To: design team
Subject: kick-off, foldable camera quadcopter

Our retailers want a small camera quadcopter that hobby pilots of 14 and over can carry in a day bag and fly indoors or outside on calm, dry days, at 5 to 40 °C. It sends live 720p video to a phone and holds its height by itself. We plan 100,000 a year.

What it has to do:
- Fold by hand, without tools, to fit a pouch of 220 x 190 x 70 mm with its propellers on. The arms must stay open in flight and stay closed in the pouch.
- Weigh 126 g ready to fly, battery included.
- Fly for 10 minutes (0.17 h) on a 3.7 V lithium battery.
- Lift at least 1.6 times its own weight at full throttle, so that it can recover from a gust.
- Tilt its camera by finger from level to at least 40° down.
- Obey our existing 2.4 GHz handset at 50 m.
- Keep its battery shut in after a flat landing at 30 g.
- Cut the power to its motors within 0.25 s if a propeller is blocked.

The battery comes out without tools and charges on our existing USB charger, which has an XT30U connector for a single 3.7 V cell. Users must be able to change a propeller with one small screwdriver.

We have a toolroom, a moulding shop and hand assembly lines. Within a day's drive are suppliers of die castings, stampings, springs, turned and headed parts, rubber, foam, sintered parts, printed circuits, motors, cells, connectors and packaging.

**Design reasoning**

**Large propellers in a small pouch**

Flight time decides the layout. I budget honestly: shells and door 40 g, four arms at 14.3 g, four propellers at 2.7 g, battery 20 g, boards, plugs and screws 9 g, camera and video 5 g. That is 142 g without the wires, already over the target, so I size everything for 142.

Each rotor then carries 0.142 x 9.81 / 4 = 0.35 N in hover. The simplest drive is a 75 mm propeller straight on the motor shaft. Its ideal hover power is about 2.0 W a rotor, or 8 W in all. A 145 mm propeller needs 1.0 W, or 4.1 W in all. The small one would roughly halve the flight time, so I take 145 mm and accept a gear stage, which loses perhaps a tenth.

The motor is a bought coreless 8.5 x 20 mm type, 46,000 rpm free at 3.7 V, which gives 0.77 mN m/A. An 11-tooth pinion and a 63-tooth wheel of module 0.3 give 5.73:1. At 2 A the rotor gets 0.77 x 2 x 5.73 x 0.9 = 7.9 mN m, against the 7 mN m I estimate it needs at 5,800 rpm. There I expect 65 g of lift a rotor.

The gear centres are 11.1 mm apart. Laid along the arm, the motor would need a right-angle gear and an arm over 10 mm high. Stood upright beside the rotor axis, it fits inside a leg that the aircraft needs anyway. The arm stays 9 mm high, and four motor legs on rubber feet replace a landing gear.

**Arms in one layer**

The front arms fold back and the rear arms forward, along the flanks. If they overlapped, the arms could be longer, but a second layer of pods about 30 mm high would bring the folded height to some 90 mm, and the pouch allows 70. So they share one layer. The pivots are 130 mm apart along the body, the arms 49.5 mm long and the pods 29.5 mm across: 130 - 99 - 29.5 leaves 1.5 mm between pods. Open, the arms stand 34° from abeam, so each turns 124°.

The folded blades cannot lie along the body, because their hubs are only 31 mm apart. Turned 37° from the body's axis, they lie side by side with over 2 mm between them. The user has to turn the front propeller out of the way before folding the rear arm.

Each arm turns on a 7 mm boss of the lower shell, between that shell's stub and a tongue of the upper shell. A post of the upper shell stands in the boss, and a screw draws post and boss together, so the arm is held without being clamped. Lift puts only 0.64 N x 49.5 mm = 32 N mm on the joint. The 30 g landing is worse: 0.142 x 30 x 9.81 / 4 = 10.4 N at each leg. Just outside the hub, the lower half of the arm alone sees about 21 MPa, roughly half of what ABS stands.

A shoulder on the arm meets the stub's wall when open. Each rotor turns so that its drag pushes its arm against that stop. A loose detent ball and spring would add two parts at every arm, so I cut a springy finger into the arm's cover, 12.8 mm long, 8 wide and 1.4 thick. Its bump drops into notches 0.55 mm deep with 45° flanks. Pressed down 0.8 mm, it pushes with about 6 N at 1.2 % strain. With friction of 0.3, it lets go at 6 x 1.86 x 9.1 mm = 0.10 N m, or 2 N at the pod.

**Keeping the gears in mesh**

Module 0.3 teeth do not forgive a wandering centre distance. A thin ABS arm made of two halves is a poor place for bearings, so motor and rotor share one carrier in glass-filled nylon. One mould forms the motor's bore and the bearing tower together. Crush ribs grip the motor and the two flanged sintered bushes.

The rotor shaft is headed from stainless wire, hardened and ground. Its head passes the lift into the lower bush. The acetal wheel is pressed on until the shaft meets the floor of its bore, which leaves 0.3 mm of end play without a shim. The wheel's long hub leaves the pod and drives the propeller on flats, and one screw clamps cap and propeller. The blades are polypropylene, which bends in a strike.

On one common drive end, propellers of both hands would fit every hub. A swapped one pushes down and flips the aircraft at take-off, blades turning, near the pilot. Moulded pips, one or two, on arm and blade tell the user which belongs where, but they stop nobody. So the counter-clockwise wheels end in two flats 3.3 mm apart, the clockwise ones in three flats 1.75 mm from the axis, and each propeller's socket matches its wheel. The end with three flats is 4.15 mm across at its narrowest, and the other socket only 3.5 mm. The end with two flats reaches 2.4 mm from the axis, where flats of the other socket stand at 1.85 mm. A wrong propeller therefore stays about 5 mm too high, and its screw finds no thread. That costs a second wheel mould. One wheel is blue and the other white, like a lead of the motor that each belongs to, so that a mix-up on the line shows.

**A belly that opens by thumb**

For 10 minutes I choose a 900 mAh pouch cell, 22 x 11 x 47 mm with its protection board. It sits low in the body, in a bay of the lower shell. The door hooks in at the front and latches at the tail. A latch leg reaching straight from door to sill would be about 3 mm long and would break, so the leg is folded: it rises to z 24 and comes down again to the thumb tab. Barbs with square undersides reach 0.7 mm over the sill.

The XT30U pair that the charger calls for is large. It lies in a channel of the bay's roof and swings out with the cell, so both halves can be gripped.

Nearly all the plastic pieces are injection moulded, which 100,000 a year justifies. I draw every one to open without slides: ABS walls of 0.92 mm with 1.5° of draft on shells and arms. The camera sits in a two-piece barrel between cheeks in the nose. Two O-rings of 1 mm, squeezed into 0.8 mm gaps, hold its angle, and pins stop it at 0 and 45°.

**Current, wires and the way in**

Full throttle draws about 8.5 A, and the small slide switch carries 0.3 A. It therefore only works the gate of a MOSFET on the flight board. That board, 34 x 65 mm, lies above the battery with processor, radio, inertial chip, foam-covered barometer and four motor drivers. At full throttle a blocked motor would take 7 A; a shunt lets the processor hold it to 4 A and switch off all four after 0.2 s. Each arm has its own 3 A fuse. The control aerial leaves through a hole in the shell's side ledge and runs along the flank outside.

Four wires per arm curl round the hub and come up into the hollow tongue. Combs on both sides of the fold grip them, so folding moves only the slack between.

Assembly runs upward. Drives are built on their carriers, then lens, lamp board and drive go into each lower arm and the cover closes it. Slider, boards and camera drop into the lower shell, the arms drop on their bosses, and the plugs go in. The upper shell follows, with twelve screws from below, then propellers, battery and door. The same twelve screws open the body for repair.

**Against the memo**

- Folded size: met, about 197 x 169 x 60 mm over blades, nose and caps.
- Fold by hand, arms stay put: hand folding is met; the detent's hold is to be tested, since it varies with friction.
- Mass 126 g: missed. I count 142 g, 16 g over, with walls already at 0.92 mm; the wires come on top and are still to be weighed. Even the smallest cell for 10 minutes, 4 / 6 / 0.9 = 0.74 Ah, would save under 4 g, so before release I need an answer from the memo's author: may it weigh 142 g plus its wires?
- 10 minutes: to be tested. Hover at 4 A from 90 % of 0.9 Ah gives 12 minutes.
- Lift 1.6 times weight: to be tested; 4 x 65 / 142 = 1.8 before the wires are counted.
- Camera tilt: met, 45°.
- Live 720p video, height hold, 50 m of control: to be tested.
- Battery shut in at 30 g: to be tested. The cell loads the door with 0.0205 x 30 x 9.81 = 6 N; I estimate 1.2 % strain in the latch at 7 N.
- Motors' power cut in 0.25 s: set to 0.2 s, to be tested at full throttle. Missed at low throttle: below 4 / 7 = 57 % a blocked motor never reaches 4 A. The processor's trip current must fall with the throttle before release.
- Battery out without tools, on the XT30U charger: met.
- Propeller change: met, one screw.
- Calm, dry days at 5 to 40 °C: to be tested. Nothing is sealed, so rain is out.
- 100,000 a year: the processes suit it, but capacity isn't shown. Mould cavities, for 400,000 carriers among others, and assembly hours have to be worked out; cost is not worked out.

design.py (build123d, millimetres) builds the pieces and their assembly, and ends with product, the parts list, where each made piece names the folder of its shop programs. Its other words: bodies: what moves as one, the first standing still; joins: how the copies of a body hold; joints: a tree, each at 0 in the pose drawn; after: joints that move first; holds_by: the pair that keeps a setting, or hand, or load; stops: copies that meet at the end of a range; couples: gears, screws, belts and cables; followers: pushed along until they touch; cables: drawn only; order: each copy with the way it comes from, and how far; show: about six seconds of the product at work; limbs: a latch, tab or flap that bends as part of its piece; yearly: how many are made in a year; spec: the ratings, loads, sizes and flows of such a product; turn: leaves its place by turning; drives: what moves each axis; tools: tool points with their payload; balances: it walks, flies, swims or balances. Part 1 of 3:

FILE: design.py
"""Folding camera quadcopter: nose toward -y, standing on its four feet, arms open."""

import functools
import math

from build123d import *


# ---- mouldings
WALL = 0.92  # shells and arms: nowhere under 0.9, square to a drafted face
SMALL_WALL = 1  # door, slider and camera
DRAFT = 1.5  # walls
RIB_DRAFT = 0.6  # ribs, posts and bores
EDGE_R = 0.9

# ---- thread-forming screws: diameter, length, head diameter, head height
SHELL_SCREW = (1.4, 5, 2.7, 1.16)
POD_SCREW = (1.4, 6, 2.7, 1.16)
BOARD_SCREW = (1.4, 4, 2.7, 1.16)
PIVOT_SCREW = (2.2, 6.5, 4.2, 1.83)
PROP_SCREW = (1.7, 8, 3.2, 1.41)
PILOT_D, CLEAR_D, COUNTERBORE_D = 1.1, 1.6, 3.0  # for the 1.4 screws
POST_D, BOSS_D, SEAT_T = 3.1, 4.9, 1.1  # round a pilot, round a counterbore, under a head

# ---- skeleton
PIVOT_X, PIVOT_Y = 51.5, 65
SWEEP = 34  # open arm, from abeam
FOLD = 90 + SWEEP
ARM_L = 49.5  # pivot to rotor
CORNERS = {"front left": (1, -1), "front right": (-1, -1), "rear left": (1, 1), "rear right": (-1, 1)}
PROP_ANGLE = {"front left": -44, "front right": 50.5, "rear left": -2.5, "rear right": 1}

# ---- heights
DOOR_Z, BELLY_Z, SILL_Z, STUB_Z, SHOULDER_Z, TRAY_Z, NOSE_Z = 6, 8, 11.5, 21, 25, 27, 29
ARM_Z, ARM_SEAM_Z, ARM_TOP_Z = 23, 29, 32
SEAM_Z = 32.2  # where the shells meet
DECK_Z = SEAM_Z + 4
CEILING_Z = DECK_Z - WALL

# ---- lower shell
HULL_ROWS = [(-87, 11.4, 22.8), (-62, 11.4, 19.6), (28, 11.4, 19.6), (44, 11.9, 17.6), (54, 12.3, 14.3), (62, 12.3, 14.3)]  # y, half belly, half shoulder
CHIN_Y, CHIN_TOP_Y, STEP_Y, SILL_END_Y, TAIL_Y = -79.1, -84.3, -23.8, 56.4, 60
NOSE_Y, CREASE_Y = -93.2, -67.3
TRAY = [(17.8, NOSE_Y), (30.8, -75.6), (31.5, -60), (26.6, -42), (25.6, 36), (10, 48)]
TAIL_HALF = HULL_ROWS[-1][2] + (SEAM_Z - SHOULDER_Z) * math.tan(math.radians(DRAFT))
TONGUE_R, STUB_TAPER, STUB_END_X = 9.6, 3.2, 9
WEB = [(32.2, -32), (12.6, -6.4)]  # gusset behind each front stub
OPEN_STOP_U, GATE_U = -4.5, -21  # where a stub's two side walls end
SHOULDER_V, FOLDED_STOP_U, FOLDED_STOP_Z = (7.85, 9.7), 13, 26.3  # faces of the two stops
SHELL_SCREWS = [(17.4, -86.3), (27.4, -39.5), (22.1, 4.6), (18.2, 49.6)]
SHELL_SEAT_Z = 29.5
GRILLE_Y, GRILLE_PITCH, GRILLE_D, GRILLE_COUNT = -56.3, 4, 2, (5, 7)
VENT_W, VENT_SLANT = 1.8, 0.7
NOSE_VENTS = (13.1, 17.1, [-68.3 + 3 * k for k in range(7)], 22.5)  # from x, to x, y of the inner ends, top
WAIST_VENTS = (15.4, 18.6, [-6.2 + 3.2 * k for k in range(10) if k != 4], 26.5)
DIMPLES, DIMPLE_D, DIMPLE_DEEP = [(-72.1, BELLY_Z), (-89.2, 28.7)], 1.2, 0.2
AERIAL_HOLE, AERIAL_HOLE_D = (20.8, -9.5), 1.5
BAY_HALF, BAY_Y, BAY_ROOF_Y, BAY_END_Y, BAY_Z = 11.5, -10, 47, 54.4, 22.7
PLINTH_Z, BATTERY_STOP_W, BATTERY_STOP_Z, CATCH_CHAMFER = 15, 3, 18, 0.4
CATCH_Z = SILL_Z + WALL
CHANNEL_HALF, CHANNEL_END_Y = 6, 37.5  # opening in the bay's roof for the battery's plug and its lead
SWITCH_Y, PEDESTAL, PEDESTAL_Z, SLIDER_SLOT = -17, (14, 6.8), 6.5, (6.4, 4)
SLIDER_PLATE, SLIDER_PLAY, KNOB_Z = (8.8, 4.6, 1.4), 0.1, 5
SWITCH_Z = PEDESTAL_Z + WALL + SLIDER_PLATE[2] + 2 * SLIDER_PLAY  # the switch's face, on which the slider runs

# ---- fold joint
PIVOT_D, PIVOT_PLAY, PIVOT_POST_D, PIVOT_PILOT_D, PIVOT_CLEAR_D = 7, 0.12, 4.4, 1.7, 2.4
PIVOT_SEAT_Z, PIVOT_COUNTERBORE_D = 23, 4.6
PIVOT_FLOOR_Z = PIVOT_SEAT_Z + 1.2
HUB_D, THRUST_Z = 9.2, ARM_Z - 0.05
FINGER_U, FINGER_W, FINGER_T, FINGER_GAP = (8.2, 21), 8, 1.4, 1  # detent spring in the arm cover
BUMP_U, BUMP_W, BUMP_FLANK, NOTCH_H = (8.4, 9.8), 1.6, 45, 0.55  # lets go at about 0.1 N m, 2 N at the pod
FINGER_PRELOAD = 0.25  # the finger is drawn free: in its notch it is bent down so far, and holds the arm on its thrust ring
BUMP_H = SEAM_Z - ARM_TOP_Z + NOTCH_H + FINGER_PRELOAD
CAM_SPAN = (80, FOLD + 16)  # the tongue's rim runs on as the detent's track
BULKHEAD_U, BULKHEAD_HALF = GATE_U - 1.2, 10.2  # wall across each stub
GRIP_V, GRIP_Z = -2.3, 32.5  # bed of the comb that holds an arm's wires in the stub
WIRE_SLOT_R, WIRE_SLOT_SPAN = 7.5, (92, 175)

# ---- upper shell
CANOPY = [(16.8, -91.6), (29, -75), (29.6, -37), (24.4, -24), (23.6, 31), (10.6, 58.4)]
CANOPY_LEAN = [20, 14, 10, 10, 9, 9, 14]  # how far each facet leans in over CANOPY_RISE, nose to tail
CANOPY_RISE, CANOPY_R = 13, 3
CROWN_Y, CROWN_Z, CROWN_LONG_R, CROWN_CROSS_R = -25, 47, 600, 70
LOUVRE, LOUVRE_PITCH, LOUVRES = ((3, 14), (10, 20)), 4.5, 5
TABS = [(25, -14), (24.6, 21)]  # locating tabs
GUSSETS = [((30.8, -63.2), (23, -58.3)), ((25.4, 34.9), (19.5, 30.5)), ((14.6, 53.2), (9.5, 50))]  # carry the stubs' walls into the canopy

# ---- battery door
DOOR_Y, DOOR_RAMP_Y, DOOR_END_Y, DOOR_END_Z = STEP_Y + 0.1, 44, 55.3, 9.6
DOOR_HALF, DOOR_END_HALF, DOOR_R, DOOR_PLAY, DOOR_TOP_Z = 13.1, 12.4, 1.6, 0.3, SILL_Z - 0.05
WINDOW_SWING = 0.4  # more room behind the switch's pedestal, for the door's swing
CHEVRON, CHEVRON_W, CHEVRON_PITCH, CHEVRONS = ((2, -3.4), (6.8, 1.4)), 1.7, 5, 8
THUMB_Y, THUMB_R, THUMB_DEEP = 58, 10, 0.3
TAB_HALF, TAB_STROKE, TAB_BEAD = 6.6, 1.5, 0.6  # the thumb tab lies in the dish, and is pushed forward to free the latch
HOOK_X, HOOK_W, HOOK_REACH = 9, 3, 2.5
LATCH_Y, LATCH_T, LATCH_TOP_Z, LATCH_BAR, LATCH_HALF, LATCH_SLOT = 51.7, 1.3, 24, 3, 11.1, 1
BARB, BARB_X, BARB_RAMP, BARB_Z = 0.7, (3, 5.4), 30, CATCH_Z + 0.3  # the barbs dip as they swing aside, and need this room to snap over the sill

# ---- arm, in its own frame: u along it from the pivot, v toward the fold
ROOT_R, ARM_TAPER = 8.8, 2.3
POD_R = 14.75
LEG_Z, LEG_R, LEG_DRAFT = 0.8, 6.3, 2
LEG_BLEND = (35, 6.1, 4.5)  # middle, radius, height
FOOT_D, FOOT_T = 10, 1.5
KEEL_U, KEEL_W, KEEL_H = (9.7, 20.5), 2.4, 0.7
ARM_SCREW_U, ARM_SEAT_Z = 23.5, 24.2
LANE_V, LANE_Z = 4.5, 26.4  # bed of the comb that holds the wires beside the arm screw
HOLD_DOWN_V = 3.4  # inner ends of the cover's ribs on the carrier
PIP_D, PIP_H, PIP_PITCH, PIP_U, PIP_R = 1.4, 0.3, 2.6, 29, 13  # one pip marks hand A and two hand B, on covers and propellers alike
POD_SCREWS = [(ARM_L + 6, side * 10.8) for side in (1, -1)]
LENS = [(ARM_L + u, v) for u, v in [(-2.4, 0), (-1.7, 4.6), (0.8, 7.6), (4.3, 8.3), (8.4, 7), (11.3, 4), (12.4, 0)]]
LENS_TOP_Z, LENS_WALL, LENS_PLAY, LENS_FLANGE = 23, 1.05, 0.1, 0.9
LAMP_U, LAMP_PEG_V, LAMP_PEG_D, LAMP_BOARD = ARM_L + 6.6, 4.6, 1.3, (6, 13, 0.8)
LAMP_PAD = (1.4, 1.9)  # wire holes from the board's middle
NECK_D, NECK_Z, NECK_BORE = 8.6, 44.5, 6.2

# ---- rotor drive
MODULE, PINION_TEETH, GEAR_TEETH, SHIFT, BACKLASH = 0.3, 11, 63, 0.35, 0.1
RATIO = GEAR_TEETH / PINION_TEETH
CENTRES = MODULE * (PINION_TEETH + GEAR_TEETH) / 2
MOTOR_U = ARM_L - CENTRES
MOTOR_D, MOTOR_L, MOTOR_SHAFT_D, MOTOR_SHAFT_L, MOTOR_NOSE_D = 8.5, 20, 1, 5, 3  # coreless motor 8520
MOTOR_Z = ARM_SEAM_Z - WALL
POD_SEAT_Z = MOTOR_Z - SEAT_T
PRESS, PINION_PRESS, CRUSH = 0.04, 0.03, 0.1  # CRUSH: how far the ribs of the slit sleeve stand into the motor
SLEEVE_Z, SLEEVE_D, SLEEVE_SLOT, CRUSH_R = 16, 10.4, 2.4, 0.25
TOWER_Z, TOWER_D = 20, 6
BUSH_BORE, BUSH_D, BUSH_L, BUSH_FLANGE_D, BUSH_FLANGE_T = 2, 4, 2.5, 5, 0.4
END_PLAY = 0.15  # at each end, with the gear pressed on until the shaft meets the floor of its bore
JOURNAL_D, KNURL_D, SHAFT_HEAD_D, SHAFT_HEAD_T, SHAFT_TOP_Z = 1.96, 1.8, 3.4, 0.8, 41
SHAFT_Z = TOWER_Z - BUSH_FLANGE_T - END_PLAY
GEAR_Z = ARM_SEAM_Z + BUSH_FLANGE_T + END_PLAY
GEAR_FACE, GEAR_RIM_R, GEAR_HUB_D, GEAR_HOLES = 2.2, 7.8, 4.8, (5, 5.3, 3)  # holes: count, radius, diameter
PINION_Z, PINION_FACE, PINION_CAP_D, PINION_FLOOR = 29.1, 2.9, 2.6, 0.9
PINION_BORE_L = MOTOR_Z + MOTOR_SHAFT_L - PINION_Z
GEAR_VENT_D, PROP_PILOT_Z = 1, 44.5
DRIVE_Z, DRIVE_TOP_Z, PROP_PILOT_D, PROP_CLEAR_D = 46, 51.5, 1.35, 1.9
DRIVE_FLATS = {"CCW": (2, 1.65), "CW": (3, 1.75)}  # count, distance from the axis: neither propeller goes on the other's hub

# ---- propeller
PROP_R, PROP_TIP_R, BLADE_Z, BLADE_EDGE = 72.5, 2.5, 52.6, 0.3
PROP_PITCH, CAMBER, SHANK_R = 72, 0.07, 20  # twist and camber die away inside SHANK_R
BLADE = [(0, 2.1, 1.8), (3, 3, 1.8), (8, 5.2, 1.7), (16, 8.3, 1.4), (24, 8.8, 1.2), (32, 8.4, 1.1), (40, 7.8, 1.1), (48, 7.2, 1),
         (56, 6.6, 1), (64, 6, 1), (PROP_R, 5.2, 1)]  # radius, half chord, thickness
CHORD_STEPS = (-1.3, -1.1, -1, -0.9, -0.7, -0.35, 0, 0.35, 0.7, 0.9, 1, 1.1, 1.3)  # in half chords, from beyond the trailing edge to beyond the nose
AEROFOIL = (0, 0, 0.2, 0.45, 0.7, 0.85, 0.95, 1, 0.9, 0.65, 0.3, 0, 0)  # thickness at those steps, from BLADE_EDGE to the greatest; a thinner tail would not fill
HUB_Z, HUB_TOP_Z, PROP_HUB_D, CAP_SEAT_D, CAP_TOP_Z = 45, 56.5, 8.2, 5.8, 60
HUB_FLOOR, CAP_GAP = 1.2, 0.2
WELL_Z = DRIVE_TOP_Z + HUB_FLOOR
PROP_SEAT_Z = WELL_Z + HUB_FLOOR

# ---- camera
CAMERA_Y, CAMERA_Z, BARREL_R, BARREL_HALF, TILT = -76.2, 19, 7.8, 8.6, 45
NOTCH_HALF, NOTCH_Y = 9.4, (-84.8, -76.7)
SNOUT_R, SNOUT_L, BARREL_END = 3.7, 8, 1.2
TRUNNION_D, CHEEK_T, STOP_PIN_R, STOP_PIN_D, ORING = 3.15, 1.2, 5.5, 2.4, (3, 1)  # the O-rings are stretched by 5%
CHEEK_LEAD, DOWEL_D, DOWEL_L, DOWEL_PRESS = (0.4, 1), 1.4, 2.5, 0.08
MODULE_W, MODULE_Y, OPTIC_D = 8, (-1, 3), 6  # lens module
FLEX_W = 6

# ---- electrics
BOARD_HALF, BOARD_Y, BOARD_Z, BOARD_T, BOARD_R = 17, (-25, 40), 27.2, 0.8, 2
BOARD_TOP_Z = BOARD_Z + BOARD_T
BOARD_SCREWS = [(x, y) for x in (-9.2, 9.2) for y in (-7, 21.4)]
LOCK_POLES, LOCK_BODY, LOCK_PLUG = (-3, -1, 1, 3), (12, 7.6, 2), (9.4, 7.4, 1.6)  # Molex Pico-Lock, 2 mm pitch, side entry
LOCK_MOUTH, LOCK_GRIP = 4.2, 2  # the socket's mouth from its origin; how far the plug stands out
ARM_SOCKET = {name: (8.7 * sx, BOARD_Y[sy > 0] - sy * (LOCK_MOUTH + 1.4)) for name, (sx, sy) in CORNERS.items()}
PICO_PITCH, PICO_BODY, PICO_OFFSET, PICO_PLUG_Z, PICO_HOLE = 1.25, (3, 3.2, 4.2), 0.45, 5.7, 0.5  # Molex PicoBlade, top entry; its length less the poles' span
VIDEO_SOCKET, SWITCH_SOCKET, BAROMETER, AERIAL_PAD = (-2.9, -8.3), (4, -6.9), (-11, 1.5), (14.6, AERIAL_HOLE[1])
XT_POLES, XT_BODY, XT_NOSE, XT_GRIP, XT_CUPS, XT_CUP_D = (-2.5, 2.5), (10.2, 5.2, 10), 5.2, 4.2, (3.7, 3), 2.4  # XT30U: socket 13.7 long, plug 12.4
POWER_Y, POWER_PAD_Y, POWER_HOLE_D, POWER_COMB_Y = 14, 20.8, 1.4, CHANNEL_END_Y + 1
SWITCH_HOLES, BOARD_HOLE_D, WIRE_HOLE_D = (0.9, 1.4), 1.7, 0.7
ARM_WIRE, VIDEO_WIRE, BATTERY_WIRE, AERIAL_WIRE = 0.9, 0.6, 1.8, 0.9  # thin-walled AWG 24, AWG 30, silicone AWG 20, coaxial
COMB_GRIP, COMB_TOOTH = 0.1, 1.3  # a comb's slot is so much narrower than its wires
SWITCH_BODY, SWITCH_LEVER, SWITCH_TRAVEL, SWITCH_PINS, SWITCH_PEGS = (8.6, 4.4, 4.5), (2, 1.5, 2), 2, (-2, 0, 2), (-4.1, 4.1)
SWITCH_BOARD, SWITCH_BOARD_Z, SWITCH_SCREW_X, SWITCH_PAD_Y = (21.4, 7.6), SWITCH_Z + SWITCH_BODY[2], 8.4, -2.4
VIDEO_BOARD, VIDEO_Y, VIDEO_Z = (20, 28, 0.8), -44, 13
VIDEO_SCREWS = [(-7.5, VIDEO_Y + 11.5), (7.5, VIDEO_Y + 11.5)]
SWITCH_SCREWS = [(-SWITCH_SCREW_X, SWITCH_Y), (SWITCH_SCREW_X, SWITCH_Y)]
BATTERY_W, BATTERY_T, CELL_L, CELL_BOARD, BATTERY_Z = 22, 11, 45, 2, 9.5  # 112245; the folded protection board adds to its length
BATTERY_Y = (2.2, 2.2 + CELL_BOARD + CELL_L)
BATTERY_TAPE, TAPE_T, BATTERY_PLAY = 9.8, 0.1, 0.7
POWER_Z = BATTERY_Z + BATTERY_T + TAPE_T + XT_BODY[1] / 2
BATTERY_PAD, BATTERY_PAD_Y, BAROMETER_PAD, PAD_R = (8, 5, 3), 43, (6, 6, 3), 1

LOW = (Align.CENTER, Align.CENTER, Align.MIN)
HIGH = (Align.CENTER, Align.CENTER, Align.MAX)


# ================================================================ helpers
def tan(angle):
    return math.tan(math.radians(angle))


def polar(r, angle):
    return r * math.cos(math.radians(angle)), r * math.sin(math.radians(angle))


def both_sides(half):
    """A counter-clockwise outline from its +x half, which runs toward +y."""
    return [*half, *[(-x, y) for x, y in reversed(half)]]


def mirrored(points):
    return [(side * x, y) for x, y in points for side in (1, -1)]


def inset(points, by):
    """Moves the edges of a counter-clockwise outline inward; by[k] is for the edge that ends at point k."""
    by = by if isinstance(by, list) else [by] * len(points)
    ways = [(Vector(b) - Vector(a)).normalized() for a, b in zip([points[-1], *points], points)]
    moved = []
    for k, (x, y) in enumerate(points):
        n = (k + 1) % len(points)
        a, b = ways[k], ways[n]
        cross = a.X * b.Y - a.Y * b.X
        moved.append((x + (by[k] * b.X - by[n] * a.X) / cross, y + (by[k] * b.Y - by[n] * a.Y) / cross))
    return moved


def outline(points):
    return Face(Wire.make_polygon(points))


def oblong(x0, x1, y0, y1):
    return outline([(x0, y0), (x1, y0), (x1, y1), (x0, y1)])


def block(x0, x1, y0, y1, z0, z1):
    return Solid.make_box(x1 - x0, y1 - y0, z1 - z0, Plane((x0, y0, z0)))


def drafted(face, z0, z1, angle=DRAFT):
    """The face, set at z0 and drawn out to z1, narrowing by the draft angle."""
    way = (0, 0, 1 if z1 > z0 else -1)
    with BuildPart() as prism:
        extrude(face.translate((0, 0, z0)), abs(z1 - z0), dir=way)
        draft([f for f in prism.faces() if abs(f.normal_at().Z) < 0.5], Plane((0, 0, z0), z_dir=way), angle)
    return prism.solid()


def post(at, d, free_z, root_z, angle=RIB_DRAFT):
    """A round post or core pin, d across at its free end."""
    high = abs(root_z - free_z)
    return Solid.make_cone(d / 2, d / 2 + high * tan(angle), high, Plane((*at, free_z), z_dir=(0, 0, root_z - free_z)))


def rib(a, b, free_z, root_z, t=WALL):
    """A straight rib from a to b, t thick at its free edge."""
    grow = abs(root_z - free_z) * tan(RIB_DRAFT)
    way = (Vector(b) - Vector(a)).normalized()
    along, across = way * grow, Vector(-way.Y, way.X) * (t / 2 + grow)
    a, b = Vector(a) - along, Vector(b) + along
    return drafted(outline([a - across, b - across, b + across, a + across]), root_z, free_z, RIB_DRAFT)


def pin(at, d, z0, z1):
    return Solid.make_cylinder(d / 2, z1 - z0, Plane((*at, z0)))


def side_prism(points, x0, x1):
    """An outline of (y, z) points, drawn out along x."""
    return Solid.extrude(outline([(x0, y, z) for y, z in points]), (x1 - x0, 0, 0))


def comb(x, y, bed, top, wide):
    """A slot for wires across a rib that runs along y, with a lead-in at its top."""
    half = wide / 2
    return side_prism([(y + v, z) for v, z in both_sides([(half, bed), (half + 0.03, top - 0.6), (half + 0.4, top), (half + 0.4, top + 0.1)])], x - 1, x + 1)


def pips(count, at, z):
    return [post((at + k * PIP_PITCH, 0), PIP_D, z + PIP_H, z - 0.6, 10) for k in range(count)]


def sector(r0, r1, span):
    with BuildSketch() as sketch:
        with BuildLine():
            outer, inner = [CenterArc((0, 0), r, span[0], span[1] - span[0]) for r in (r1, r0)]
            Line(outer @ 0, inner @ 0)
            Line(outer @ 1, inner @ 1)
        make_face()
    return sketch.face()


def slot_face(a, b, w):
    middle, way = (Vector(a) + Vector(b)) / 2, Vector(b) - Vector(a)
    with BuildSketch() as sketch:
        with Locations(middle):
            SlotCenterToCenter(way.length, w, math.degrees(math.atan2(way.Y, way.X)))
    return sketch.face()


def left_and_right(shapes):
    return [s for shape in shapes for s in (shape, shape.mirror(Plane.YZ))]


def at_pivots(shapes):
    """Features drawn in the frame of hand A, repeated at the four pivots."""
    front = [shape.moved(Location((PIVOT_X, -PIVOT_Y, 0), -SWEEP)) for shape in shapes]
    return left_and_right([*front, *[shape.mirror(Plane.XZ) for shape in front]])


def arm_point(corner, u, v, z=0):
    sx, sy = corner
    (c, s) = polar(1, SWEEP)
    return sx * (PIVOT_X + u * c + v * s), sy * (PIVOT_Y + u * s - v * c), z


def arm_heading(corner):
    c, s = polar(1, SWEEP)
    return math.degrees(math.atan2(corner[1] * s, corner[0] * c))


# ================================================================ body
def stub_plan(front, wall):
    """A stub at the seam: two tapering edges and the round tongue; the front one has its gusset."""
    corner, r = (1, -1 if front else 1), TONGUE_R - wall

    def edge(side, x=None):
        u, v = polar(r, side * (90 - STUB_TAPER))
        a, b = Vector(arm_point(corner, u, v)), Vector(arm_point(corner, u - 1, v + side * tan(STUB_TAPER)))
        return a if x is None else a + (b - a) * ((x - a.X) / (b.X - a.X))

    root = [edge(1, STUB_END_X + wall)]
    if front:
        (x0, y0), (x1, y1) = WEB
        slope, x = (y1 - y0) / (x1 - x0), x0 - wall
        y = y0 - wall * math.hypot(1, slope) - slope * wall
        root = [edge(1, x), (x, y), (STUB_END_X + wall, y + slope * (STUB_END_X + wall - x))]
    with BuildSketch() as sketch:
        with BuildLine():
            Polyline(edge(1), *root, edge(-1, STUB_END_X + wall), edge(-1))
            ThreePointArc(edge(-1), arm_point(corner, r, 0), edge(1))
        make_face()
    return sketch.face()


def dished(face, z0, z1, r):
    """A drafted prism whose far edges are rounded."""
    with BuildPart() as part:
        add(drafted(face, z0, z1))
        if r > 0:
            fillet(part.faces().sort_by(Axis.Z)[-1 if z1 > z0 else 0].edges(), r)
    return part.solid()


def hull(wall):
    """The keel: flat belly, sloping flanks, raked chin and tail."""
    sections, top = [], SEAM_Z + 2
    for y, belly, shoulder in HULL_ROWS:
        half = [(belly, BELLY_Z), (shoulder, SHOULDER_Z), (shoulder + (top - SHOULDER_Z) * tan(DRAFT), top)]
        sections.append(Wire.make_polygon([(x, y, z) for x, z in inset(both_sides(half), wall)]))
    side = [(CHIN_Y, BELLY_Z - 2), (STEP_Y - 0.2, BELLY_Z - 2), (STEP_Y, SILL_Z), (SILL_END_Y, SILL_Z), (TAIL_Y - 0.1, NOSE_Z), (TAIL_Y, SEAM_Z), (CHIN_TOP_Y, SEAM_Z)]
    side[0] = (CHIN_Y + 2 * (CHIN_Y - CHIN_TOP_Y) / (SEAM_Z - BELLY_Z), BELLY_Z - 2)
    with BuildPart() as part:
        add(Solid.make_loft(sections, ruled=True))
        add(side_prism(inset(side, [wall] * 6 + [0]), -30, 30), mode=Mode.INTERSECT)
    return part.solid()


def tray(wall):
    """The ledge on which the canopy stands; it rises toward the nose."""
    rise = (NOSE_Z - TRAY_Z) / (CREASE_Y - NOSE_Y)
    with BuildPart() as part:
        add(drafted(outline(inset(both_sides(TRAY), wall)), SEAM_Z, TRAY_Z + wall))
        z = TRAY_Z + wall
        add(side_prism([(CREASE_Y + 5, z - 5 * rise), (CREASE_Y - 30, z + 30 * rise), (CREASE_Y - 30, z - 5)], -40, 40), mode=Mode.SUBTRACT)
    return part.solid()


def lower_body(wall):
    with BuildPart() as part:
        add(hull(wall))
        add(tray(wall))
        add(left_and_right([dished(stub_plan(front, wall), SEAM_Z, STUB_Z + wall, EDGE_R - wall) for front in (True, False)]))
        x, y = [size / 2 + (SILL_Z + 2 - PEDESTAL_Z) * tan(DRAFT) - wall for size in PEDESTAL]
        add(drafted(oblong(-x, x, SWITCH_Y - y, SWITCH_Y + y), SILL_Z + 2, PEDESTAL_Z + wall))
        if not wall:
            chamfer(part.faces().sort_by(Axis.Z)[0].edges(), 0.3)
    return part.solid()


@functools.cache
def lower_skin():
    """The lower shell as seen from below: with battery bay, counterbores and dimples."""
    with BuildPart() as bay:
        add(drafted(oblong(-BAY_HALF, BAY_HALF, BAY_Y, BAY_ROOF_Y), SILL_Z, BAY_Z, RIB_DRAFT))
        y = BATTERY_Y[0] - BATTERY_PLAY - WALL / 2
        add(left_and_right([rib((BAY_HALF - 4, y), (BAY_HALF + 1, y), PLINTH_Z, BAY_Z)]), mode=Mode.SUBTRACT)  # front stops of the battery
    with BuildPart() as skin:
        add(lower_body(0))
        add(left_and_right([drafted(slot_face((PEDESTAL[0] / 2 + 0.9, SWITCH_Y), SWITCH_SCREWS[1], POST_D), SILL_Z + 0.1, SWITCH_BOARD_Z - BOARD_SCREW[1] - 0.7, RIB_DRAFT)]))
        add(bay.part, mode=Mode.SUBTRACT)
        y, c = BAY_END_Y, CATCH_CHAMFER
        add(side_prism([(y - c, SILL_Z), (y + c, SILL_Z), (y - c, SILL_Z + 2 * c)], -BAY_HALF, BAY_HALF), mode=Mode.SUBTRACT)  # lead-in for the latch
        add([post(at, COUNTERBORE_D, SHELL_SEAT_Z, STUB_Z - 1 if abs(at[0]) != SHELL_SCREWS[2][0] else TRAY_Z - 1) for at in mirrored(SHELL_SCREWS)], mode=Mode.SUBTRACT)
        add(at_pivots([post((0, 0), PIVOT_COUNTERBORE_D, PIVOT_SEAT_Z, STUB_Z - 1)]), mode=Mode.SUBTRACT)
        add([pin((0, y), DIMPLE_D, z - 1, z + DIMPLE_DEEP) for y, z in DIMPLES], mode=Mode.SUBTRACT)
    return skin.solid()


def arm_half_width(u):
    return ROOT_R / math.cos(math.radians(ARM_TAPER)) - u * tan(ARM_TAPER)


def fork_opening():
    """What is cut from a stub's walls to let the arm swing; the long wall's end is the open stop."""
    stop = OPEN_STOP_U - (SEAM_Z + 1 - ARM_SEAM_Z) * tan(DRAFT)
    return drafted(outline([(stop, -14), (14, -14), (14, 14), (GATE_U, 14), (GATE_U, 0), (stop, 0)]), SEAM_Z + 1, STUB_Z + WALL + 0.15)


def fork_fittings():
    """On a stub's floor: pivot boss, thrust ring, the two stops, and the bulkhead with its comb for the wires."""
    floor = STUB_Z + WALL / 2
    with BuildPart() as boss:
        with BuildSketch(Plane.XZ):
            r, top, bore = PIVOT_D / 2, ARM_TOP_Z - 0.3, PIVOT_POST_D / 2 + 0.1
            Polygon((0, floor), (0, PIVOT_FLOOR_Z), (bore, PIVOT_FLOOR_Z), (bore + 0.1, top), (r - 0.4, top), (r - 0.1, top - 0.4), (r, THRUST_Z),
                    (HUB_D / 2, THRUST_Z), (HUB_D / 2, floor), align=None)
        revolve(axis=Axis.Z)
    ring = pin((0, 0), 2 * ROOT_R - 2.6, floor, THRUST_Z) - pin((0, 0), 2 * ROOT_R - 4.6, floor, ARM_Z)
    a, b = [(u, arm_half_width(u) + WALL / 2 + 0.02) for u in (FOLDED_STOP_U - 1.5, FOLDED_STOP_U + 1.5)]
    folded = [rib(a, b, FOLDED_STOP_Z, floor), rib((FOLDED_STOP_U, a[1]), (FOLDED_STOP_U, a[1] + 9.2), FOLDED_STOP_Z, floor)]  # braced on the bulkhead
    u, (inner, outer) = OPEN_STOP_U + (ARM_SEAM_Z - floor) * tan(DRAFT), SHOULDER_V
    buttress = drafted(outline([(u, 0.35 - outer), (u, -inner), (u - 6.5, 0.8 - outer), (u - 6.5, -outer)]), floor, ARM_SEAM_Z)
    with BuildPart() as bulkhead:
        add(rib((BULKHEAD_U, -BULKHEAD_HALF), (BULKHEAD_U, BULKHEAD_HALF), SEAM_Z, floor))
        wide, top = 2 * ARM_WIRE - COMB_GRIP, CEILING_Z - 0.15  # the upper shell closes the slot, clear of the wires
        add(rib((BULKHEAD_U, GRIP_V - wide / 2 - COMB_TOOTH), (BULKHEAD_U, GRIP_V + wide / 2 + COMB_TOOTH), top, floor))
        add(comb(BULKHEAD_U, GRIP_V, GRIP_Z, top, wide), mode=Mode.SUBTRACT)
    return [boss.solid(), ring, buttress, bulkhead.solid(), *[r.rotate(Axis.Z, FOLD) for r in folded]]


def vents():
    """Slanted slots in the flanks, and the round holes of the nose grille."""
    slots = []
    for x0, x1, rows, top in (NOSE_VENTS, WAIST_VENTS):
        for y in rows:
            far = y - (x1 - x0) * VENT_SLANT
            slots.append(drafted(outline([(x0, y - VENT_W / 2), (x1, far - VENT_W / 2), (x1, far + VENT_W / 2), (x0, y + VENT_W / 2)]), top, top - 12, RIB_DRAFT))
    holes = [pin((at.position.X, GRILLE_Y + at.position.Y), GRILLE_D, BELLY_Z - 1, BELLY_Z + 2) for at in GridLocations(GRILLE_PITCH, GRILLE_PITCH, *GRILLE_COUNT).local_locations]
    return [*left_and_right(slots), *holes]


def cheek_lead_in(way):
    """Chamfers that lead the camera's O-rings in: on the cheeks (way -1) and on the upper shell's fingers (1)."""
    (wide, high), reach = CHEEK_LEAD, ORING[0] / 2 + ORING[1] + 0.6
    with BuildPart() as wedge:
        with BuildSketch(Plane.XZ.offset(-CAMERA_Y)):
            Polygon((NOTCH_HALF - wide, CAMERA_Z), (NOTCH_HALF + wide, CAMERA_Z), (NOTCH_HALF - wide, CAMERA_Z + 2 * way * high), align=None)
        extrude(amount=reach, both=True)
    return left_and_right([wedge.solid()])


def make_lower_shell():
    roof, seat = BAY_Z + WALL, SHELL_SEAT_Z + SEAT_T
    cheek_x, cheek_end = NOTCH_HALF + CHEEK_T / 2, CAMERA_Y + STOP_PIN_R + 1.5
    stop_y = BATTERY_Y[1] + BATTERY_PLAY + WALL / 2
    with BuildPart() as room:
        add(lower_body(WALL))
        with BuildPart(mode=Mode.SUBTRACT):
            # battery bay, and the battery's rear stops
            add(drafted(oblong(-BAY_HALF - WALL, BAY_HALF + WALL, BAY_Y - WALL, BAY_ROOF_Y), SILL_Z, roof, RIB_DRAFT))
            add(block(-BAY_HALF - 4, BAY_HALF + 4, BAY_Y, BAY_ROOF_Y - 0.5, SILL_Z, PLINTH_Z))
            add(left_and_right([rib((BAY_HALF - BATTERY_STOP_W, stop_y), (BAY_HALF + 5, stop_y), BATTERY_STOP_Z, SILL_Z)]))
            # bosses of the shell screws, tied to the nearest wall
            add([post(at, BOSS_D, seat, STUB_Z) for at in mirrored(SHELL_SCREWS[:2] + SHELL_SCREWS[3:])])
            add(left_and_right([drafted(slot_face(SHELL_SCREWS[2], (SHELL_SCREWS[2][0] + 3, SHELL_SCREWS[2][1]), BOSS_D + 0.1), TRAY_Z + 0.5, seat, RIB_DRAFT),
                                rib((SHELL_SCREWS[1][0] + 2, SHELL_SCREWS[1][1] + 1), (WEB[0][0], SHELL_SCREWS[1][1] + 3), seat - 1, STUB_Z, 2)]))
            # posts of the three boards, and rests for the video board's front
            add([post(at, POST_D, BOARD_Z, BAY_Z) for at in BOARD_SCREWS])
            add([post(at, POST_D, VIDEO_Z, BELLY_Z) for at in VIDEO_SCREWS])
            y = GRILLE_Y + GRILLE_PITCH / 2
            add(left_and_right([rib((VIDEO_BOARD[0] / 2 - 2.5, y), (BAY_HALF + 3, y), VIDEO_Z, BELLY_Z)]))
            add([post(at, POST_D, SWITCH_BOARD_Z, SILL_Z) for at in SWITCH_SCREWS])
            # rests under the flight board's sockets; the rear one is the comb of the battery lead
            add(left_and_right([rib((BOARD_HALF - 2.5, BOARD_Y[0] + 3), (BOARD_HALF + 0.5, BOARD_Y[0] + 3), BOARD_Z, PLINTH_Z)]))
            add([rib((-half, y), (half, y), BOARD_Z, BAY_Z) for half, y in ((CHANNEL_HALF, BAY_Y - 0.3), (BAY_HALF - 1, POWER_COMB_Y))])
            # cheeks that carry the camera
            add(left_and_right([rib((cheek_x - 0.5, CHIN_TOP_Y), (cheek_x - 0.5, cheek_end), CAMERA_Z, BELLY_Z, CHEEK_T + 1)]))
    with BuildPart() as shell:
        add(lower_skin())
        add(room.part, mode=Mode.SUBTRACT)
        add(at_pivots([fork_opening()]), mode=Mode.SUBTRACT)
        counterbore = post((0, 0), PIVOT_COUNTERBORE_D, PIVOT_SEAT_Z, STUB_Z - 1)
        boss, *others = fork_fittings()
        add(at_pivots([boss - counterbore, *others]))
        # the bay's mouth behind its roof, whose rear edge is the catch; the channel in the roof; notches for the door's hooks
        x, inner, front, back = BAY_HALF, BAY_HALF - BATTERY_STOP_W - 0.1, stop_y - WALL / 2 - 0.1, stop_y + WALL / 2 + 0.1
        with BuildSketch(Plane.XY.offset(SILL_Z - 0.5)):
            Polygon(*both_sides([(x, BAY_ROOF_Y - 1), (x, front), (inner, front), (inner, back), (x, back), (x, BAY_END_Y)]), align=None)
        extrude(amount=WALL + 0.6, mode=Mode.SUBTRACT)
        with BuildSketch(Plane.XY.offset(BAY_Z - 0.1)):
            with Locations((0, (BAY_Y + 1 + CHANNEL_END_Y) / 2)):
                RectangleRounded(2 * CHANNEL_HALF, CHANNEL_END_Y - BAY_Y - 1, 2)
        extrude(amount=2, mode=Mode.SUBTRACT)
        add([comb(POWER_COMB_Y, -x, roof + 0.1, BOARD_Z, BATTERY_WIRE - 2 * COMB_GRIP).rotate(Axis.Z, 90) for x in XT_POLES], mode=Mode.SUBTRACT)
        add(left_and_right([block(HOOK_X - HOOK_W / 2 - DOOR_PLAY, HOOK_X + HOOK_W / 2 + DOOR_PLAY, STEP_Y - 2, STEP_Y + 1.5, BELLY_Z + WALL, SILL_Z + 2)]), mode=Mode.SUBTRACT)
        # camera notch, trunnion seats, and the lands for the stop pins
        x = NOTCH_HALF + (SEAM_Z - CAMERA_Z) * tan(RIB_DRAFT)
        add(drafted(oblong(-x, x, NOTCH_Y[0], NOTCH_Y[1] + 0.25), SEAM_Z, BELLY_Z - 1, RIB_DRAFT), mode=Mode.SUBTRACT)
        add(drafted(oblong(-x, x, NOTCH_Y[1] - 1, cheek_end + 1), SEAM_Z, BELLY_Z + WALL, RIB_DRAFT), mode=Mode.SUBTRACT)
        with Locations((0, CAMERA_Y, CAMERA_Z)):
            Cylinder(TRUNNION_D / 2 + 0.08, 2 * (NOTCH_HALF + CHEEK_T + 1), rotation=(0, 90, 0), mode=Mode.SUBTRACT)
        add(block(-x - 2, x + 2, CAMERA_Y + 3, cheek_end + 1, CAMERA_Z - STOP_PIN_D / 2 - 0.01, CAMERA_Z + 1), mode=Mode.SUBTRACT)
        add(cheek_lead_in(-1), mode=Mode.SUBTRACT)
        # vents, slider slot, aerial hole, screw holes
        add(vents(), mode=Mode.SUBTRACT)
        with BuildSketch(Plane.XY.offset(PEDESTAL_Z - 1)):
            with Locations((0, SWITCH_Y)):
                RectangleRounded(*SLIDER_SLOT, 0.6)
        extrude(amount=3, mode=Mode.SUBTRACT)
        add([pin(AERIAL_HOLE, AERIAL_HOLE_D, TRAY_Z - 0.5, TRAY_Z + 2),
             *[pin(at, CLEAR_D, SHELL_SEAT_Z - 1, SEAM_Z) for at in mirrored(SHELL_SCREWS)],
             *[pin(at, PILOT_D, BAY_Z + 0.9, SEAM_Z) for at in BOARD_SCREWS],
             *[pin(at, PILOT_D, BELLY_Z + WALL + 0.1, SEAM_Z) for at in VIDEO_SCREWS],
             *[pin(at, PILOT_D, SWITCH_BOARD_Z + BOARD_T - BOARD_SCREW[1] - 0.55, SWITCH_BOARD_Z) for at in SWITCH_SCREWS],
             *at_pivots([pin((0, 0), PIVOT_CLEAR_D, STUB_Z, SEAM_Z)])], mode=Mode.SUBTRACT)
    return shell.part


def canopy(wall):
    """Flat facets under a crown that is curved both ways."""
    leans = [*CANOPY_LEAN, *CANOPY_LEAN[-2:0:-1]]
    level = lambda z: Wire.make_polygon([(x, y, z) for x, y in inset(both_sides(CANOPY), [lean * (z - DECK_Z) / CANOPY_RISE + wall * math.hypot(1, lean / CANOPY_RISE) for lean in leans])])
    with BuildPart() as crown:
        with BuildSketch(Plane.XZ.offset(-CROWN_Y)):
            with BuildLine():
                top, drop = CROWN_Z - wall, 50 ** 2 / (2 * CROWN_CROSS_R)
                arc = Bezier((-50, top - drop), (0, top + drop), (50, top - drop))
                Line(arc @ 0, arc @ 1)
            make_face()
        revolve(axis=Axis((0, CROWN_Y, CROWN_Z - CROWN_LONG_R), (1, 0, 0)), revolution_arc=24)
    with BuildPart() as part:
        add(Solid.make_loft([level(DECK_Z - wall), level(DECK_Z + CANOPY_RISE)], ruled=True))
        add(crown.solid().rotate(Axis((0, CROWN_Y, CROWN_Z - CROWN_LONG_R), (1, 0, 0)), -12), mode=Mode.INTERSECT)
        fillet([e for e in part.edges() if e.center().Z > DECK_Z + 1], CANOPY_R - wall)
    return part.solid()


def upper_body(wall):
    tail = [(TAIL_HALF, BAY_ROOF_Y - 4), (TAIL_HALF, TAIL_Y)]
    plans = [outline(inset(both_sides(half), wall)) for half in (TRAY, tail)]
    with BuildPart() as part:
        add([dished(plan, SEAM_Z, DECK_Z - wall, EDGE_R - wall) for plan in plans])
        add(left_and_right([dished(stub_plan(front, wall), SEAM_Z, DECK_Z - wall, EDGE_R - wall) for front in (True, False)]))
        x, y = WEB[0][0] - 1.1 - wall, WEB[0][1] - 4
        add(block(-x, x, TRAY[2][1], y, SEAM_Z, DECK_Z - wall))
        add(canopy(wall))
    return part.solid()


@functools.cache
def upper_skin():
    return upper_body(0)


def tongue_fittings():
    """Under a stub's top: pivot post, thrust collar and the detent's track."""
    root = DECK_Z - WALL / 2
    collar = pin((0, 0), HUB_D - 0.2, SEAM_Z, root) - pin((0, 0), HUB_D - 2, SEAM_Z, root)
    track = Solid.extrude(sector(TONGUE_R - WALL - 0.1, TONGUE_R - 0.2, CAM_SPAN).translate((0, 0, SEAM_Z)), (0, 0, root - 0.2 - SEAM_Z))
    return [post((0, 0), PIVOT_POST_D, PIVOT_FLOOR_Z, root), collar, track]


def ridge(u0, u1, z, high):
    """A ridge along u with sloping flanks and a blunt top."""
    foot = BUMP_W / 2 + (high + 0.2) / tan(BUMP_FLANK)
    return side_prism([(-foot, z - 0.2), (foot, z - 0.2), (BUMP_W / 2, z + high), (-BUMP_W / 2, z + high)], u0, u1)


def make_upper_shell():
    seat, finger_x = SHELL_SEAT_Z + SEAT_T, NOTCH_HALF + CHEEK_T / 2
    reach = polar(STOP_PIN_R, TILT)[0] - STOP_PIN_D / 2 - 0.05
    fittings = [*[post(at, POST_D, seat, CROWN_Z) for at in mirrored(SHELL_SCREWS)],
                *left_and_right([rib((finger_x, CAMERA_Y - reach), (finger_x, CAMERA_Y + reach), CAMERA_Z, CROWN_Z, CHEEK_T),
                                 rib((finger_x, CAMERA_Y), (finger_x + 3, CAMERA_Y), CAMERA_Z + 4, CROWN_Z)])]
    tabs = left_and_right([rib((x - 3, y), (x + 3, y), SEAM_Z - 1.8, CROWN_Z) for x, y in TABS])
    with BuildPart() as room:
        add(upper_body(WALL))
        add(fittings + tabs, mode=Mode.SUBTRACT)
        add(left_and_right([rib(a, b, SEAM_Z - 0.5, CROWN_Z, 1.2) for a, b in GUSSETS]), mode=Mode.SUBTRACT)
    with BuildPart() as shell:
        add(upper_skin())
        add(room.part, mode=Mode.SUBTRACT)
        add([f & block(-50, 50, -100, 100, 0, SEAM_Z) for f in fittings])
        inside_rim = drafted(outline(inset(both_sides(TRAY), WALL + 0.1)), SEAM_Z, TRAY_Z, 2 * DRAFT)
        add([tab & inside_rim for tab in tabs])
        add(at_pivots(tongue_fittings()))
        notch = ridge(FINGER_U[0], TONGUE_R + 0.2, SEAM_Z, NOTCH_H)
        add(at_pivots([notch, notch.rotate(Axis.Z, FOLD), post((0, 0), PIVOT_PILOT_D - 0.2, CEILING_Z, PIVOT_FLOOR_Z)]), mode=Mode.SUBTRACT)
        add([pin(at, PILOT_D, seat, CEILING_Z) for at in mirrored(SHELL_SCREWS)], mode=Mode.SUBTRACT)
        with Locations((0, CAMERA_Y, CAMERA_Z)):
            Cylinder(TRUNNION_D / 2 + 0.08, 2 * (NOTCH_HALF + CHEEK_T + 1), rotation=(0, 90, 0), mode=Mode.SUBTRACT)
        add(cheek_lead_in(1), mode=Mode.SUBTRACT)
        louvre = slot_face(*LOUVRE, CHEVRON_W)
        add(left_and_right([Solid.extrude(louvre.translate((0, k * LOUVRE_PITCH, DECK_Z)), (0, 0, CANOPY_RISE)) for k in range(LOUVRES)]), mode=Mode.SUBTRACT)
    return shell.part


def door_body(wall, sink=0.0):
    rise, top = (DOOR_END_Z - DOOR_Z) / (DOOR_END_Y - DOOR_RAMP_Y), DOOR_TOP_Z
    plan = [(DOOR_HALF, DOOR_Y), (DOOR_HALF - 0.1, DOOR_RAMP_Y - 6), (DOOR_END_HALF, DOOR_END_Y)]
    z = DOOR_Z + wall + sink
    with BuildPart() as part:
        add(drafted(outline(inset(both_sides(plan), wall)), top, z, 2 * DRAFT))
        add(side_prism([(DOOR_RAMP_Y - 1, z - rise), (DOOR_RAMP_Y + 14, z - rise), (DOOR_RAMP_Y + 14, z + 14 * rise)], -20, 20), mode=Mode.SUBTRACT)
        fillet([e for e in part.edges() if abs(e.center().X) > 5 and abs((e % 0.5).Y) > 0.9 and e.center().Z < top - 0.1], (DOOR_R - wall) * 0.9)
    return part.solid()


@functools.cache
def door_skin():
    z = DOOR_END_Z + THUMB_DEEP
    bead = [(DOOR_END_Y - 1.6, z), (DOOR_END_Y - 1.1, z - TAB_BEAD), (DOOR_END_Y - 0.15, z - TAB_BEAD), (DOOR_END_Y - 0.1, z + 0.3)]
    with BuildPart() as skin:
        add(door_body(0))
        add(pin((0, THUMB_Y), 2 * THUMB_R, 0, SILL_Z) - door_body(0, THUMB_DEEP), mode=Mode.SUBTRACT)
        add(side_prism(bead, -TAB_HALF, TAB_HALF))
    return skin.solid()


def latch_slots():
    """The room between the latch's middle leg and its two side legs, open downward."""
    x, top = TAB_HALF, LATCH_TOP_Z - LATCH_BAR
    lean = (top - DOOR_TOP_Z) * tan(RIB_DRAFT)
    with BuildPart() as slot:
        with BuildSketch(Plane.XZ.offset(-LATCH_Y)):
            Polygon((x, DOOR_Z), (x + LATCH_SLOT + 2 * lean, DOOR_Z), (x + LATCH_SLOT + 2 * lean, DOOR_TOP_Z), (x + LATCH_SLOT + lean, top), (x + lean, top), (x, DOOR_TOP_Z), align=None)
            fillet([v for v in vertices() if v.Y > top - 0.1], LATCH_SLOT / 2 - 0.1)
        extrude(amount=-6)
    return left_and_right([slot.solid()])


def barb_windows(top):
    """The steel that forms the barbs' flat undersides passes through the thumb tab"""
    return left_and_right([block(*BARB_X, LATCH_Y + LATCH_T, DOOR_END_Y + 3, DOOR_Z, top)])


def door_latch():
    """A folded spring: two side legs rise from the door to a bar, from which the middle leg hangs down to the thumb tab.

    Its barbs lie just above the sill, near the level of the hooks, so that the door's swing hardly moves them. Their undersides are square,
    and a pull on the door bends them deeper in. About 2 N on the tab free them, at under 1 % strain.
    """
    back, tip, floor = LATCH_Y + LATCH_T, BAY_END_Y + BARB, DOOR_END_Z - 0.2
    lean = (LATCH_TOP_Z - DOOR_TOP_Z) * tan(RIB_DRAFT)
    blade = [(LATCH_Y, floor), (back, floor), (back, DOOR_TOP_Z), (back - lean, LATCH_TOP_Z - 1.2), (back - lean - 0.4, LATCH_TOP_Z), (LATCH_Y + lean, LATCH_TOP_Z), (LATCH_Y, DOOR_TOP_Z)]
    barb = [(back - 0.4, BARB_Z), (tip, BARB_Z), (tip, BARB_Z + 0.5), (back - 0.4, BARB_Z + 0.5 + (tip - back + 0.4) / tan(BARB_RAMP))]
    with BuildPart() as latch:
        with BuildSketch(Plane.XZ):
            Polygon(*both_sides([(LATCH_HALF, floor), (LATCH_HALF, DOOR_TOP_Z), (LATCH_HALF - 0.15, LATCH_TOP_Z - 1.5), (LATCH_HALF - 0.8, LATCH_TOP_Z)]), align=None)
        extrude(amount=-TAIL_Y)
        add(side_prism(blade, -BAY_HALF, BAY_HALF), mode=Mode.INTERSECT)
        add(left_and_right([side_prism(barb, *BARB_X)]))
    return latch.solid()

def make_battery_door():
    tab_plan = lambda y, half: pin((0, y), 2 * THUMB_R, DOOR_Z, SILL_Z) & block(-half, half, 0, TAIL_Y, DOOR_Z, SILL_Z)
    with BuildPart() as room:
        add(door_body(SMALL_WALL))
        add(pin((0, THUMB_Y), 2 * (THUMB_R + SMALL_WALL), 0, SILL_Z) - door_body(SMALL_WALL, THUMB_DEEP), mode=Mode.SUBTRACT)
        add(left_and_right([rib((BATTERY_W / 2 - 2.2, BATTERY_Y[0] + BATTERY_TAPE + 1), (BATTERY_W / 2 - 2.2, BATTERY_Y[1] - 1), BATTERY_Z, DOOR_Z, SMALL_WALL),
                            block(TAB_HALF + LATCH_SLOT, DOOR_HALF, LATCH_Y, DOOR_END_Y, DOOR_Z, SILL_Z)]), mode=Mode.SUBTRACT)
    with BuildPart() as door:
        add(door_skin())
        add(room.part, mode=Mode.SUBTRACT)
        add(block(-TAB_HALF, TAB_HALF, LATCH_Y + LATCH_T, TAIL_Y, DOOR_TOP_Z - 0.65, SILL_Z), mode=Mode.SUBTRACT)  # room for a nail over the tab's edge
        add(block(HOOK_W / 2 - HOOK_X, HOOK_X - HOOK_W / 2, STEP_Y, DOOR_Y + 2, BELLY_Z + 0.2, SILL_Z), mode=Mode.SUBTRACT)  # passes the pedestal as the door is hooked in
        add(door_latch())
        add((tab_plan(THUMB_Y, TAB_HALF + LATCH_SLOT) - tab_plan(THUMB_Y + TAB_STROKE, TAB_HALF)) & block(-BAY_HALF, BAY_HALF, 0, LATCH_Y, DOOR_Z, SILL_Z), mode=Mode.SUBTRACT)
        add([*latch_slots(), *barb_windows(BARB_Z)], mode=Mode.SUBTRACT)
        z = BELLY_Z + WALL + 0.05
        hook = [(DOOR_Y - HOOK_REACH, z + 0.3), (DOOR_Y - HOOK_REACH + 0.5, z), (DOOR_Y + 0.6, z), (DOOR_Y + 0.6, z + 1.8), (DOOR_Y - HOOK_REACH, z + 1.2)]
        add(left_and_right([side_prism(hook, HOOK_X - HOOK_W / 2, HOOK_X + HOOK_W / 2)]))
        with BuildSketch(Plane.XY.offset(DOOR_Z - 1)):
            with Locations((0, SWITCH_Y + WINDOW_SWING / 2)):
                RectangleRounded(PEDESTAL[0] + 2 * DOOR_PLAY, PEDESTAL[1] + 2 * DOOR_PLAY + WINDOW_SWING, 0.4)
            with Locations([(0, k * CHEVRON_PITCH) for k in range(CHEVRONS)]):
                add([slot_face(*[(side * x, y) for x, y in CHEVRON], CHEVRON_W) for side in (1, -1)])
        extrude(amount=2 + SMALL_WALL / 2, mode=Mode.SUBTRACT)
    return door.part


def make_slider():
    """A cap on the switch's lever; its plate runs between the pedestal's floor and the switch's face, and the slot's ends stop its knob."""
    floor = PEDESTAL_Z + WALL + SLIDER_PLAY
    with BuildPart() as slider:
        with Locations((0, 0, floor)):
            Box(SLIDER_SLOT[0] - SWITCH_TRAVEL - 2 * SLIDER_PLAY, SLIDER_SLOT[1] - 0.4, floor - KNOB_Z, align=HIGH)
            fillet(slider.edges().filter_by(Axis.Z), 0.6)
            chamfer(slider.faces().sort_by(Axis.Z)[0].edges(), 0.25)
            Box(*SLIDER_PLATE, align=LOW)
        with Locations((0, 0, floor + SLIDER_PLATE[2])):
            Box(SWITCH_LEVER[0] + 2 * SLIDER_PLAY, SWITCH_LEVER[1] + 2 * SLIDER_PLAY, SWITCH_LEVER[2] + 0.7, align=HIGH, mode=Mode.SUBTRACT)
        chamfer(slider.faces().sort_by(Axis.Z)[-1].inner_wires()[0].edges(), 0.3)
    return slider.part


# ================================================================ arm
def beam(wall, z):
    """Half of the arm, from its seam to z: round root, tapering sides that end inside the pod, and the stop shoulder."""
    r, end = ROOT_R - wall, MOTOR_U + 4
    u, v = polar(r, 90 - ARM_TAPER)
    with BuildSketch() as plan:
        with BuildLine():
            Polyline((u, v), (end, arm_half_width(end) - wall), (end, wall - arm_half_width(end)), (u, -v))
            ThreePointArc((u, -v), (-r, 0), (u, v))
        make_face()
    with BuildPart() as part:
        add(dished(plan.face(), ARM_SEAM_Z, z, EDGE_R - wall))
        if not wall and z < ARM_SEAM_Z:
            add(drafted(outline([(OPEN_STOP_U, -SHOULDER_V[1]), (2, 0.3 - ROOT_R), (OPEN_STOP_U, 2 - ROOT_R)]), ARM_SEAM_Z, z + 1.2))
    return part.solid()


def pod_half(wall, side):
    with BuildPart() as part:
        with Locations((ARM_L, 0, ARM_SEAM_Z)):
            Sphere(POD_R - wall, arc_size1=-90 * (side < 0), arc_size2=90 * (side > 0), align=None)
    return part.solid()


def lower_arm_body(wall):
    with BuildPart() as part:
        add(beam(wall, ARM_Z + wall))
        add(pod_half(wall, -1))
        floor = LEG_Z if not wall else FOOT_T + wall
        add(post((MOTOR_U, 0), 2 * (LEG_R - wall + (floor - LEG_Z) * tan(LEG_DRAFT)), floor, ARM_Z + 2, LEG_DRAFT))
    return part.solid()


@functools.cache
def lower_arm_skin():
    with BuildPart() as keel:
        with BuildSketch(Plane.XY.offset(ARM_Z + 0.2)):
            with Locations((sum(KEEL_U) / 2, 0)):
                SlotOverall(KEEL_U[1] - KEEL_U[0], KEEL_W)
        extrude(amount=-KEEL_H - 0.2)
        fillet(keel.faces().sort_by(Axis.Z)[0].edges(), KEEL_H - 0.05)
    with BuildPart() as skin:
        add(lower_arm_body(0))
        fillet(skin.faces().sort_by(Axis.Z)[0].edges(), 0.4)
        u, r, high = LEG_BLEND
        with BuildSketch(Plane.XZ):  # the leg flares into the arm
            with BuildLine():
                Polyline((u + r, ARM_Z - 0.1), (u + r, ARM_Z + 0.5), (u, ARM_Z + 0.5), (u, ARM_Z - high), (u + r - 2.8, ARM_Z - high))
                TangentArc((u + r - 2.8, ARM_Z - high), (u + r, ARM_Z - 0.1), tangent=(0.08, 1))
            make_face()
        revolve(axis=Axis((u, 0, 0), (0, 0, 1)))
        add(keel.part)
        add([pin((MOTOR_U, 0), FOOT_D + 0.5, 0, FOOT_T), post((ARM_SCREW_U, 0), COUNTERBORE_D, ARM_SEAT_Z, ARM_Z - 1),
             *[post(at, COUNTERBORE_D - 0.1, POD_SEAT_Z, LENS_TOP_Z - 5) for at in POD_SCREWS]], mode=Mode.SUBTRACT)
    return skin.solid()


def lens_prism(grow):
    """The lens's outline, larger all round by grow, drawn up through the bowl."""
    middle = Vector((LENS[0][0] + LENS[-1][0]) / 2, 0)
    points = [Vector(p) + (Vector(p) - middle).normalized() * grow for p in LENS]
    with BuildPart() as prism:
        with BuildSketch(Plane.XY.offset(BELLY_Z)):
            with BuildLine():
                Spline(*points, tangents=[(0, 1), (0, -1)], tangent_scalars=(1, 1))
                mirror(about=Plane.XZ)
            make_face()
        extrude(amount=ARM_SEAM_Z - 3 - BELLY_Z)
    return prism.solid()


def pod_boss(at, d, free_z, root_z):
    """A boss in the pod, joined to the wall along its whole height."""
    out = (Vector(at) - Vector(ARM_L, 0)).normalized() * 3
    return drafted(slot_face(at, Vector(at) + out, d + 2 * abs(root_z - free_z) * tan(RIB_DRAFT)), root_z, free_z, RIB_DRAFT)


def pivot_bore():
    """Tapered like the boss that it turns on, with a lead-in."""
    r = (PIVOT_D + PIVOT_PLAY) / 2
    with BuildPart() as bore:
        with BuildSketch(Plane.XZ):
            Polygon((0, ARM_Z), (r + 0.3, ARM_Z), (r, ARM_Z + 0.3), (r - 0.1, ARM_TOP_Z), (0, ARM_TOP_Z), align=None)
        revolve(axis=Axis.Z)
    return bore.solid()


@functools.cache
def make_lower_arm_a():
    with BuildPart() as room:
        add(lower_arm_body(WALL))
        with BuildPart(mode=Mode.SUBTRACT):
            add([pod_boss(at, BOSS_D - 0.2, MOTOR_Z, SLEEVE_Z) for at in POD_SCREWS])
            add(post((ARM_SCREW_U, 0), BOSS_D, ARM_SEAT_Z + SEAT_T, ARM_Z))
            add([rib((MOTOR_U, side * (MOTOR_D / 2 + 0.3)), (MOTOR_U, side * (LEG_R + 1)), SLEEVE_Z, FOOT_T) for side in (1, -1)])  # ledges for the carrier
            add([rib((MOTOR_U, side * (MOTOR_D / 2 - 1)), (MOTOR_U, side * (LEG_R + 1)), MOTOR_Z - MOTOR_L - 0.3, FOOT_T, 1.2) for side in (1, -1)])  # and for the motor
            wide = 2 * ARM_WIRE - COMB_GRIP  # the wires are pressed into this comb, two above two, before the cover goes on
            add(rib((ARM_SCREW_U, LANE_V - wide / 2 - COMB_TOOTH), (ARM_SCREW_U, ROOT_R), ARM_SEAM_Z, ARM_Z) - comb(ARM_SCREW_U, LANE_V, LANE_Z, ARM_SEAM_Z, wide))
            add(rib((FOLDED_STOP_U, -ROOT_R), (FOLDED_STOP_U, ROOT_R), FOLDED_STOP_Z, ARM_Z))  # backs the wall where the folded stop bears
    with BuildPart() as arm:
        add(lower_arm_skin())
        add(room.part, mode=Mode.SUBTRACT)
        add(post((0, 0), HUB_D - 0.2, ARM_TOP_Z, ARM_Z + WALL / 2))
        add([pivot_bore(), lens_prism(0), *[pin(at, CLEAR_D, ARM_Z, ARM_SEAM_Z) for at in [(ARM_SCREW_U, 0), *POD_SCREWS]]], mode=Mode.SUBTRACT)
    return arm.part


def make_lower_arm_b():
    with BuildPart() as arm:
        add(make_lower_arm_a())
        mirror(about=Plane.XZ, mode=Mode.REPLACE)
    return arm.part


def cover_body(wall):
    with BuildPart() as part:
        add(beam(wall, ARM_TOP_Z - wall))
        add(pod_half(wall, 1))
        if not wall:
            add(post((ARM_L, 0), NECK_D, NECK_Z, NECK_Z - 3, 20))
    return part.solid()


@functools.cache
def cover_skin():
    with BuildPart() as skin:
        add(cover_body(0))
        add(ridge(*BUMP_U, ARM_TOP_Z, BUMP_H))
    return skin.solid()
